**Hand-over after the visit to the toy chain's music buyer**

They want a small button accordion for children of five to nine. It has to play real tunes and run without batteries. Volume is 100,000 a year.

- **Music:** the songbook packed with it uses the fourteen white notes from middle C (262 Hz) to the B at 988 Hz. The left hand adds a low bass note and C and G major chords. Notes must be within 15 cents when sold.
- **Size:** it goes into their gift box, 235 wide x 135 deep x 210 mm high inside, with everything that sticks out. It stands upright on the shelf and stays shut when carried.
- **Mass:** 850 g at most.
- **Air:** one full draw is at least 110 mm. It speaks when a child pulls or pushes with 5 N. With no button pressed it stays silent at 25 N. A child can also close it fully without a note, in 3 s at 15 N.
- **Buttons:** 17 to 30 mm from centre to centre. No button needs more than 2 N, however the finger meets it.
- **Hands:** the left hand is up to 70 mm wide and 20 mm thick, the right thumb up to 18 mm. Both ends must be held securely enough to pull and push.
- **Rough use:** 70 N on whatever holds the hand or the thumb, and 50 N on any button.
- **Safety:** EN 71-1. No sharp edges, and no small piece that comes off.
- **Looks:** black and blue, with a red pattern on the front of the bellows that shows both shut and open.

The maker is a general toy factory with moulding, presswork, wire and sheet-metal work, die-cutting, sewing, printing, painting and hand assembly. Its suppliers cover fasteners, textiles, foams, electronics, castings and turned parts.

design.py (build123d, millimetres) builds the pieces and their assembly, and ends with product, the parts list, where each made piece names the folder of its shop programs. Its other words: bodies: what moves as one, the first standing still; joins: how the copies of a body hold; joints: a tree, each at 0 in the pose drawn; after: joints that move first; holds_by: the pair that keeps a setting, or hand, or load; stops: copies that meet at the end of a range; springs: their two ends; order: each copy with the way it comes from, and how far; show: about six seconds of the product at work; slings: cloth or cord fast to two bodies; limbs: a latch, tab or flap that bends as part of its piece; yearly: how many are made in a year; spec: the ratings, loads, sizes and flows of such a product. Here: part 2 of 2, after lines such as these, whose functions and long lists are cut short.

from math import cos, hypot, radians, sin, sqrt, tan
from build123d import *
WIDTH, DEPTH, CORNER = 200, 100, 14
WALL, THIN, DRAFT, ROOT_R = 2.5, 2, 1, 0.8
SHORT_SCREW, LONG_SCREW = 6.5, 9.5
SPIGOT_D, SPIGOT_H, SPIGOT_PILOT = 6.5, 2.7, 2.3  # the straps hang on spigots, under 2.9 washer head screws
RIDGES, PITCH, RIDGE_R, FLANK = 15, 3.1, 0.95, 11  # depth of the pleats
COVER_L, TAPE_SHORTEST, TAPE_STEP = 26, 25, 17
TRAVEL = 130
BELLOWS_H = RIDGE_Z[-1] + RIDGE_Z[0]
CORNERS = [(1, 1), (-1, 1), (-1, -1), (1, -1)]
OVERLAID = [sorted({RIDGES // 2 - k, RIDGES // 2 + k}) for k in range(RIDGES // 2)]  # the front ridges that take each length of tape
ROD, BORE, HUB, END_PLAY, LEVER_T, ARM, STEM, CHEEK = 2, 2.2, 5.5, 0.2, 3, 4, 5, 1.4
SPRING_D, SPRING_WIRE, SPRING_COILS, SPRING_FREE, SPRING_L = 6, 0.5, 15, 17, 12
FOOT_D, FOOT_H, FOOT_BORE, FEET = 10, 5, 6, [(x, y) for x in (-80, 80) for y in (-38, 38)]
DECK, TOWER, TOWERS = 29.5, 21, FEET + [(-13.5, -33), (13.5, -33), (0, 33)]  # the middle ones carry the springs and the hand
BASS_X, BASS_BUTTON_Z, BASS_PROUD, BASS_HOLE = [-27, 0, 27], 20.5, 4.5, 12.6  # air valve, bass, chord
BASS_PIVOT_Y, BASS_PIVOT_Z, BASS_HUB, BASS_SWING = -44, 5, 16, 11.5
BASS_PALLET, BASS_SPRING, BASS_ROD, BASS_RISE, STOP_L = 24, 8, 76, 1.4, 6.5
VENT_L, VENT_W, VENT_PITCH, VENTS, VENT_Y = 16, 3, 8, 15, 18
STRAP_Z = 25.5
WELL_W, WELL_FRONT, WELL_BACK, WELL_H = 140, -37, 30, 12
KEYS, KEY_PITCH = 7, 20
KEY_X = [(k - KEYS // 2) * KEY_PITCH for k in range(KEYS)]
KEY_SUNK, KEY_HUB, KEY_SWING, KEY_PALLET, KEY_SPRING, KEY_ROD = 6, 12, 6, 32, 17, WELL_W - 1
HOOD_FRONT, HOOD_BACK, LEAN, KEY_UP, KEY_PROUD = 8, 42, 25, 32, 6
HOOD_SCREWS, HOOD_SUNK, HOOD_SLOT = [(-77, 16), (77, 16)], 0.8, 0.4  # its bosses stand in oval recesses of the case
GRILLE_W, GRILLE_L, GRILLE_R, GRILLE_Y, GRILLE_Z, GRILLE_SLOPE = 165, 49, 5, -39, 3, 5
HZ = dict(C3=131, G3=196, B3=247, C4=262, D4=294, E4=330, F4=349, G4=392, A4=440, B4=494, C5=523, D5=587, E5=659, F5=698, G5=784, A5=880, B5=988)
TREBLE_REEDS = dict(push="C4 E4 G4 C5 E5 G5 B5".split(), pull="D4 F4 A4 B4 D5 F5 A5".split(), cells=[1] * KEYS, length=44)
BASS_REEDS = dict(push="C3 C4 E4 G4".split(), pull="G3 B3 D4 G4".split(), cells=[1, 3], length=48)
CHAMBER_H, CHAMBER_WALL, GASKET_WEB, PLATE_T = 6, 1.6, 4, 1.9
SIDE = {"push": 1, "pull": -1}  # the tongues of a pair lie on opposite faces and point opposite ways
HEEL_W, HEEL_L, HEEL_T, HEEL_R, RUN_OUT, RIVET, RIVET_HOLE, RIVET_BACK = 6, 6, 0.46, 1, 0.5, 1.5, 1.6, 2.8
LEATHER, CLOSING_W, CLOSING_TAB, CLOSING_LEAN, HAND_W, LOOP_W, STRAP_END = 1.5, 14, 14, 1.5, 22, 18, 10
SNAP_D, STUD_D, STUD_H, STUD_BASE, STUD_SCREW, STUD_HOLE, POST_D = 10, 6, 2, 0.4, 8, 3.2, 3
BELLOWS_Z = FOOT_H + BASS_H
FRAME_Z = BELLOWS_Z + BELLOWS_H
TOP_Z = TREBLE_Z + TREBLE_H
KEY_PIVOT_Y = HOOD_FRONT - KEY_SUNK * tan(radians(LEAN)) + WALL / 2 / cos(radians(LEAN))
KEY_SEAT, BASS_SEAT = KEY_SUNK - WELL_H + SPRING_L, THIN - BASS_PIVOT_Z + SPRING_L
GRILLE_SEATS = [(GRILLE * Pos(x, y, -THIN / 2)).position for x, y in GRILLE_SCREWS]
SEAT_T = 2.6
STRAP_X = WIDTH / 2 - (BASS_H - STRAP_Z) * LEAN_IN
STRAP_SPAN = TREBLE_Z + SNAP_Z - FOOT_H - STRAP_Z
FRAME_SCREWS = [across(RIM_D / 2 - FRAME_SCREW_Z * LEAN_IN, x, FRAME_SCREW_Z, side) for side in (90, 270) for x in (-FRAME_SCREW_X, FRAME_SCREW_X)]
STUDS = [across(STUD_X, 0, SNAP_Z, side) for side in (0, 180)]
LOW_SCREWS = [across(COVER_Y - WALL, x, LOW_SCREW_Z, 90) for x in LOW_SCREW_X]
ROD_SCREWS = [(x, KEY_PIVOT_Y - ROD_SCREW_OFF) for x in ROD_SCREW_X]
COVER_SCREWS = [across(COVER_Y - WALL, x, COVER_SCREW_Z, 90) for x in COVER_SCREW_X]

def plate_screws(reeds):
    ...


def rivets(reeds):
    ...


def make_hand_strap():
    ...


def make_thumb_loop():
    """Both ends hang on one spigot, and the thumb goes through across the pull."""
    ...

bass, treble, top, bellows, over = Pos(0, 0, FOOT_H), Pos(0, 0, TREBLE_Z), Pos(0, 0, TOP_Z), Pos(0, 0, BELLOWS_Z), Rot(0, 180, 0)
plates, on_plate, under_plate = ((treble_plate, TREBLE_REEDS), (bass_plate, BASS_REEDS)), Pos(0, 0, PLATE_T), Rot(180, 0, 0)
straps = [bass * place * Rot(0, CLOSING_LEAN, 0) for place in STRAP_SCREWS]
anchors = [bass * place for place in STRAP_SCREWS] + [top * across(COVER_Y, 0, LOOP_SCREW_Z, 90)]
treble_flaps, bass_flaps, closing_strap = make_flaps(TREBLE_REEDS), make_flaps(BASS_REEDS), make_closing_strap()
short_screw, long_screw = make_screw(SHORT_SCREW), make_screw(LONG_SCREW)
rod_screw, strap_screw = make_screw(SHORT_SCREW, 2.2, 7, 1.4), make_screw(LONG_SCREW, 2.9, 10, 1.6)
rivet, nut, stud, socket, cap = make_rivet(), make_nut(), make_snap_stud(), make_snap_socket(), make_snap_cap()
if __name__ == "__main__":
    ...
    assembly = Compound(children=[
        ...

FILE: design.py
        *[plate * Pos(x, y, PLATE_T + HEEL_T * (y > 0)) * rivet for plate, reeds in plates for x, y in rivets(reeds)],  # Rivet
        *[plate * Pos(x, y, PLATE_T) * short_screw for plate, reeds in plates for x, y in plate_screws(reeds)],  # Plate screw
        *[place * closing_strap for place in straps],  # Closing strap
        *[treble * place * stud for place in STUDS],  # Snap stud
        *[treble * place * Pos(0, 0, -WALL - 0.15) * over * nut for place in STUDS],  # Nut
        *[place * Pos(-STRAP_SPAN, 0) * over * socket for place in straps],  # Snap socket

        *[place * Pos(-STRAP_SPAN, 0, LEATHER) * cap for place in straps],  # Snap cap
        anchors[1] * Pos(-STRAP_END, 0, 1.5 * LEATHER) * Rot(180, 0, 0) * make_hand_strap(),  # Hand strap-1
        anchors[2] * Pos(STRAP_END, 0, LEATHER / 2) * Rot(0, 0, 180) * make_thumb_loop(),  # Thumb loop-1
        *[place * Pos(0, 0, SPIGOT_H) * strap_screw for place in anchors],  # Strap screw
        *[top * Pos(x, y, ROD / 2 - KEY_SUNK) * rod_screw for x, y in ROD_SCREWS],  # Rod screw
        *[bass * Pos(x, y, TOWER - THIN) * over * long_screw for x, y in TOWERS],  # Case screw
        *[treble * place * long_screw for place in FRAME_SCREWS],  # Case screw
        *[top * Pos(x, y, -WALL) * over * long_screw for x, y in HOOD_SCREWS],  # Case screw
        *[top * place * Pos(0, 0, WALL) * long_screw for place in COVER_SCREWS + LOW_SCREWS],  # Case screw
        *[top * Pos(seat) * Pos(0, 0, SEAT_T / 2) * long_screw for seat in GRILLE_SEATS],  # Case screw
    ])


def made(material, finish, *names, **more):
    return {name: {"folder": name.lower().replace(" ", "_"), "material": material, "finish": finish, **more} for name in names}


def washer_head(d, length, head, pitch, grams):
    return {"bought": f"washer head tapping screw {d} x {length}, head {head}, cross recess", "finish": "zinc steel", "material": "steel", "grams": grams,
            "threads": [{"male": True, "d": d, "pitch": -pitch, "from": [0, 0, 0], "to": [0, 0, -length]}]}


def copies(name, first, last):
    return [f"{name}-{k}" for k in range(first, last + 1)]


def put(names, way, travel=30, **more):
    return {"put": [names] if isinstance(names, str) else names, "from": way, "travel": travel, **more}


UP, DOWN, RIGHT, LEFT, BACK, FRONT = [0, 0, 1], [0, 0, -1], [1, 0, 0], [-1, 0, 0], [0, 1, 0], [0, -1, 0]
OUT_OF_FACE = [0, -cos(radians(LEAN)), sin(radians(LEAN))]
LEVERS = copies("Treble lever", 1, KEYS) + copies("Bass lever", 1, 3)
ACTIONS = [f"key {k}" for k in range(1, KEYS + 1)] + ["air valve", "bass", "chord"]
PIVOTS = [[x, KEY_PIVOT_Y, TOP_Z - KEY_SUNK] for x in KEY_X] + [[x, BASS_PIVOT_Y, FOOT_H + BASS_PIVOT_Z] for x in BASS_X]
ENDS = [("treble end", "Treble case-1", "Back cover-1", KEY_SWING, KEY_SPRING, KEY_SEAT)] * KEYS + [("bass end", "Bass case-1", "Bass case-1", BASS_SWING, BASS_SPRING, BASS_SEAT)] * 3
WALLS, CARDS = [copies(f"Long {layer}", 1, 2) + copies(f"Short {layer}", 1, 2) for layer in ("wall", "card")]
GUSSETS = copies("Gusset", 1, 4)
MEETING = [(1, 3), (1, 2), (0, 2), (0, 3)]  # the walls at each corner
COVERS = [copies("Corner cover", k * RIDGES + 1, (k + 1) * RIDGES) for k in range(4)]
OVERLAY_NAMES = [f"Overlay tape {TAPE_SHORTEST + k * TAPE_STEP}" for k in range(RIDGES // 2)]
OVERLAYS = [tape for name, pair in zip(OVERLAY_NAMES, OVERLAID) for tape in copies(name, 1, len(pair))]
NOTES = [note for reeds in (TREBLE_REEDS, BASS_REEDS) for way in SIDE for note in reeds[way]]
TONGUES = [f"Tongue {note}-{NOTES[:k].count(note) + 1}" for k, note in enumerate(NOTES)]

UNSNAPPED = {"right strap": 12, "left strap": 12}


def reed_steps(end, out, first, last):
    back, tongues = [-v for v in out], TONGUES[first - 1:last]
    return {"group": f"{end} reeds", "steps": [
        {"put": [f"{end} reed plate-1"]}, put(tongues[:len(tongues) // 2], out), put(tongues[len(tongues) // 2:], back), put(copies("Rivet", first, last), out),
        put(f"{end} flaps-1", out), put(f"{end} flaps-2", back), put(f"{end} gasket-1", back)]}


def action_steps(end, first, last, down):
    return {"group": f"{end} action", "steps": [
        {"put": [f"{end} rod-1"]}, *[put(name, RIGHT, WELL_W + 10) for name in LEVERS[first - 1:last]],
        put(copies("Pallet", first, last), down), put(copies("Pad", first, last), down)]}


def play(opening, *pressed, seconds=0.6):
    """The bellows move to this opening with these buttons down."""
    buttons = {name: end[3] * (name in pressed) for name, end in zip(ACTIONS, ENDS)}
    return [{"move": buttons, "seconds": 0.15}, {"move": {"lower folds": opening / 2, "upper folds": opening / 2}, "seconds": seconds}]


product = {
    "name": "Toy button accordion",
    "yearly": 100000,

    "pieces": {
        **made("ABS", "black plastic", "Bass case", "End cover", "Bass frame", "Treble frame", "Treble case", "Keyboard housing", "Back cover", "Grille"),
        **made("ABS", "white plastic", "Treble lever", "Bass lever", "Pallet"),
        **made("ABS", "#0a64f0 plastic", "Button"),
        **made("PVC", "#0a64f0 plastic", "Trim"),
        **made("fabric", "#0a64e6 fabric", "Long wall", "Short wall"),
        **made("card", "black card", "Long card", "Short card"),
        **made("leather", "black fabric", "Gusset", "Corner cover"),  # airtight imitation leather on a knitted backing
        **made("fabric", "#ee2408 fabric", *OVERLAY_NAMES),
        **made("fabric", "black fabric", "Gauze"),
        **made("foam", "black rubber", "Frame gasket", "Treble gasket", "Bass gasket", "Pad"),  # closed-cell gaskets, softer pads with an airtight skin
        **made("leather", "black plastic", "Closing strap", "Hand strap", "Thumb loop"),  # PVC imitation leather on a woven backing
        **made("stainless steel 304", "stainless steel", "Treble rod", "Bass rod"),
        **made("spring steel", "blackened steel", "Spring"),
        **made("aluminium 5052-H32", "aluminium", "Treble reed plate", "Bass reed plate"),
        **made("phosphor bronze", "bronze", *[f"Tongue {note}" for note in HZ]),  # ground to their notes; the last few cents are scraped off against a tuner
        **made("PET", "white plastic", "Treble flaps", "Bass flaps"),
        "Rivet": {"bought": f"RIVET {RIVET}x{PLATE_T + HEEL_T:g}", "finish": "brass"},
        "Plate screw": {"bought": f"TAPPING 2.2x{SHORT_SCREW}"},
        "Case screw": {"bought": f"TAPPING 2.2x{LONG_SCREW}", "finish": "zinc steel"},
        "Rod screw": washer_head(2.2, SHORT_SCREW, 7, 0.8, 0.4),
        "Strap screw": washer_head(2.9, LONG_SCREW, 10, 1.1, 1),
        "Nut": {"bought": "ISO10511 M3"},
        "Snap stud": {"bought": "press stud 10 mm, stud with M3 screw", "finish": "chrome", "material": "brass", "grams": 1,
                      "threads": [{"male": True, "d": 3, "pitch": 0.5, "from": [0, 0, 0], "to": [0, 0, -STUD_SCREW]}]},
        "Snap socket": {"bought": "press stud 10 mm, socket with ring spring", "finish": "chrome", "material": "brass", "grams": 0.6},
        "Snap cap": {"bought": "press stud 10 mm, cap with post", "finish": "chrome", "material": "brass", "grams": 0.6},
    },
    "bodies": {
        "bass end": ["Bass case-1"],
        "bellows": WALLS + CARDS + GUSSETS + sum(COVERS, []) + OVERLAYS,
        "treble end": [f"{name}-1" for name in ("Treble case", "Treble frame", "Frame gasket", "Keyboard housing", "Back cover", "Grille", "Trim", "Gauze", "Treble rod",
                                                "Treble reed plate", "Treble gasket", "Thumb loop")]
        + TONGUES[:14] + copies("Treble flaps", 1, 2) + copies("Rivet", 1, 14) + copies("Plate screw", 1, 8) + copies("Spring", 1, KEYS) + copies("Snap stud", 1, 2)
        + copies("Nut", 1, 2) + ["Strap screw-3"] + copies("Rod screw", 1, 4) + copies("Case screw", 8, 25),
        **{name: [LEVERS[k], f"Button-{k + 1}", f"Pallet-{k + 1}", f"Pad-{k + 1}"] for k, name in enumerate(ACTIONS)},
    },
    "joins": [
        *[[name, frame, "glue"] for name in WALLS + GUSSETS for frame in ("Bass frame-1", "Treble frame-1")],
        *[[name, WALLS[k], "glue"] for name, pair in zip(GUSSETS, MEETING) for k in pair],
        *[[name, under, "glue"] for names, under in zip(COVERS, GUSSETS) for name in names],
        *[[*pair, "glue"] for pair in zip(CARDS, WALLS)], *[[name, WALLS[0], "glue"] for name in OVERLAYS],
        ["Bass frame-1", "Bass case-1", "glue"], ["Frame gasket-1", "Treble frame-1", "glue"],
        ["Trim-1", "Grille-1", "glue"], ["Gauze-1", "Grille-1", "glue"], *[[f"Snap stud-{k}", "Treble case-1", "glue"] for k in (1, 2)],
        *[[f"{end} {name}", f"{end} reed plate-1", "glue"] for end in ("Treble", "Bass") for name in ("flaps-1", "flaps-2", "gasket-1")],
        *[[a, b, "glue"] for k, name in enumerate(LEVERS, 1) for a, b in ((f"Button-{k}", name), (f"Pallet-{k}", name), (f"Pad-{k}", f"Pallet-{k}"))],
        *[[f"Snap cap-{k}", f"Snap socket-{k}", "crimp"] for k in (1, 2)],
    ],
    "joints": [
        *[{"name": name, "type": "slide", "on": on, "moves": moves, "at": [0, 0, z], "axis": UP, "range": [0, TRAVEL / 2], "holds_by": "hand", "after": UNSNAPPED}
          for name, on, moves, z in (("lower folds", "bass end", "bellows", BELLOWS_Z), ("upper folds", "bellows", "treble end", FRAME_Z))],
        *[{"name": name, "type": "hinge", "on": end[0], "moves": name, "at": at, "axis": LEFT, "range": [0, end[3]]} for name, at, end in zip(ACTIONS, PIVOTS, ENDS)],
    ],
    "stops": [stop for k, (name, (_, seat, rib, swing, *_)) in enumerate(zip(ACTIONS, ENDS))
              for stop in ({"joint": name, "at": 0, "between": [f"Pad-{k + 1}", seat]}, {"joint": name, "at": swing, "between": [LEVERS[k], rib]})]
    + [{"joint": "lower folds", "at": 0, "between": [COVERS[0][0], "Bass frame-1"]}, {"joint": "upper folds", "at": 0, "between": [COVERS[0][-1], "Treble frame-1"]}],
    "springs": [{"copy": f"Spring-{k + 1}", "from": [body, [x, y + arm, z + seat - SPRING_L]], "to": [ACTIONS[k], [x, y + arm, z + seat]]}
                for k, ((x, y, z), (body, *_, arm, seat)) in enumerate(zip(PIVOTS, ENDS))],
    "slings": [[name, "bass end", "treble end"] for name in WALLS + GUSSETS],
    "limbs": [{"name": name, "of": f"Closing strap-{k}", "box": [[-STRAP_SPAN - CLOSING_TAB - 1, -CLOSING_W, -1], [-2 * STRAP_END, CLOSING_W, LEATHER + 1]],
               "at": [side * (STRAP_X + LEATHER), 0, FOOT_H + STRAP_Z + 2 * STRAP_END], "axis": [0, side, 0], "range": [0, 110], "with": [f"Snap socket-{k}", f"Snap cap-{k}"]}
              for k, side, name in zip((1, 2), (1, -1), UNSNAPPED)],
    "order": [
        {"put": ["Bass case-1"]},
        reed_steps("Bass", UP, 15, 22), put("@Bass reeds", UP), put(copies("Plate screw", 9, 14), UP),
        action_steps("Bass", 8, 10, UP), {"put": ["@Bass action"], "path": [[0, 0, -3.3], [0, 7.5, 0], [0, 0, -45]]},
        put(copies("Spring", 8, 10), DOWN), put("End cover-1", DOWN), put(copies("Case screw", 1, 7), DOWN, 40), put(copies("Button", 8, 10), FRONT),
        {"group": "bellows", "steps": [
            *[{"group": f"side {k}", "steps": [{"put": [WALLS[k]]}, put(CARDS[k], inside)]} for k, inside in enumerate((BACK, FRONT, RIGHT, LEFT))],
            {"put": ["@side 0"]}, put("@side 1", BACK), put("@side 2", LEFT), put("@side 3", RIGHT),
            *[put(name, [x, y, 0], 40) for name, (x, y) in zip(GUSSETS, CORNERS)],
            *[put(names[k::2], [x, y, 0]) for names, (x, y) in zip(COVERS, CORNERS) for k in (0, 1)],
            put(OVERLAYS, FRONT), put("Bass frame-1", DOWN), put("Treble frame-1", UP), put("Frame gasket-1", UP)]},
        put("@bellows", UP),
        {"group": "treble", "steps": [
            {"put": ["Treble case-1"]},
            put("Snap stud-1", RIGHT), put("Snap stud-2", LEFT), put("Nut-1", LEFT, 8), put("Nut-2", RIGHT, 8),
            reed_steps("Treble", DOWN, 1, 14), put("@Treble reeds", DOWN), put(copies("Plate screw", 1, 8), DOWN, 35),
            put(copies("Spring", 1, KEYS), UP), action_steps("Treble", 1, KEYS, DOWN), put("@Treble action", UP), put(copies("Rod screw", 1, 4), UP),
            {"put": ["Keyboard housing-1"], "path": [[0, 0, 1], [0, 1.5, 2.3], [0, -9, 4.2], [0, 0, 50]]}, put(copies("Case screw", 12, 13), DOWN, 55),
            put(copies("Button", 1, KEYS), OUT_OF_FACE), put("Back cover-1", BACK), put(copies("Case screw", 14, 21), BACK),
            put("Thumb loop-1", BACK), put("Strap screw-3", BACK),
            {"group": "grille", "steps": [{"put": ["Grille-1"]}, put("Gauze-1", DOWN), put("Trim-1", [0, -tan(radians(GRILLE_SLOPE)), 1])]},
            put("@grille", [0, -0.5, 1]), put(copies("Case screw", 22, 25), UP)]},
        put("@treble", UP), put(copies("Case screw", 8, 9), BACK), put(copies("Case screw", 10, 11), FRONT),
        *[step for k, out, inward in ((1, RIGHT, LEFT), (2, LEFT, RIGHT)) for step in (
            {"group": f"strap {k}", "steps": [{"put": [f"Closing strap-{k}"]}, put(f"Snap cap-{k}", out), put(f"Snap socket-{k}", inward)]}, put(f"@strap {k}", out))],
        put("Hand strap-1", DOWN, 45), put("Strap screw-1", RIGHT), put("Strap screw-2", LEFT),
    ],
    "spec": {
        "size": [WIDTH, None, 191], "grams": 761,
        "loads": [{"on": "Hand strap-1", "newtons": 70, "way": DOWN}, {"on": "Thumb loop-1", "newtons": 70, "way": UP}, {"on": "End cover-1", "newtons": 70, "way": UP},
                  {"joint": "key 4", "newtons": 50}, {"joint": "bass", "newtons": 50}],
        "flows": [{"of": "air", "bar": 0.015, "in": [0, 0, BELLOWS_Z + BELLOWS_H / 2], "out": [-2 * VENT_PITCH, VENT_Y, FOOT_H + THIN / 2],
                   "open": {"air valve": BASS_SWING}, "shut": {"air valve": 0}, "bore": 2.5}],
    },
    "show": [
        {"move": UNSNAPPED, "seconds": 0.5},
        *play(50, "key 7", "bass"), *play(95, "key 6", "chord"), *play(TRAVEL, "key 5", "bass"),
        *play(85, "key 4", "chord"), *play(45, "key 3", "key 2", "key 1", "bass"), *play(0, "air valve"), *play(0, seconds=0.1),
        {"move": dict.fromkeys(UNSNAPPED, 0), "seconds": 0.5},
    ],
}
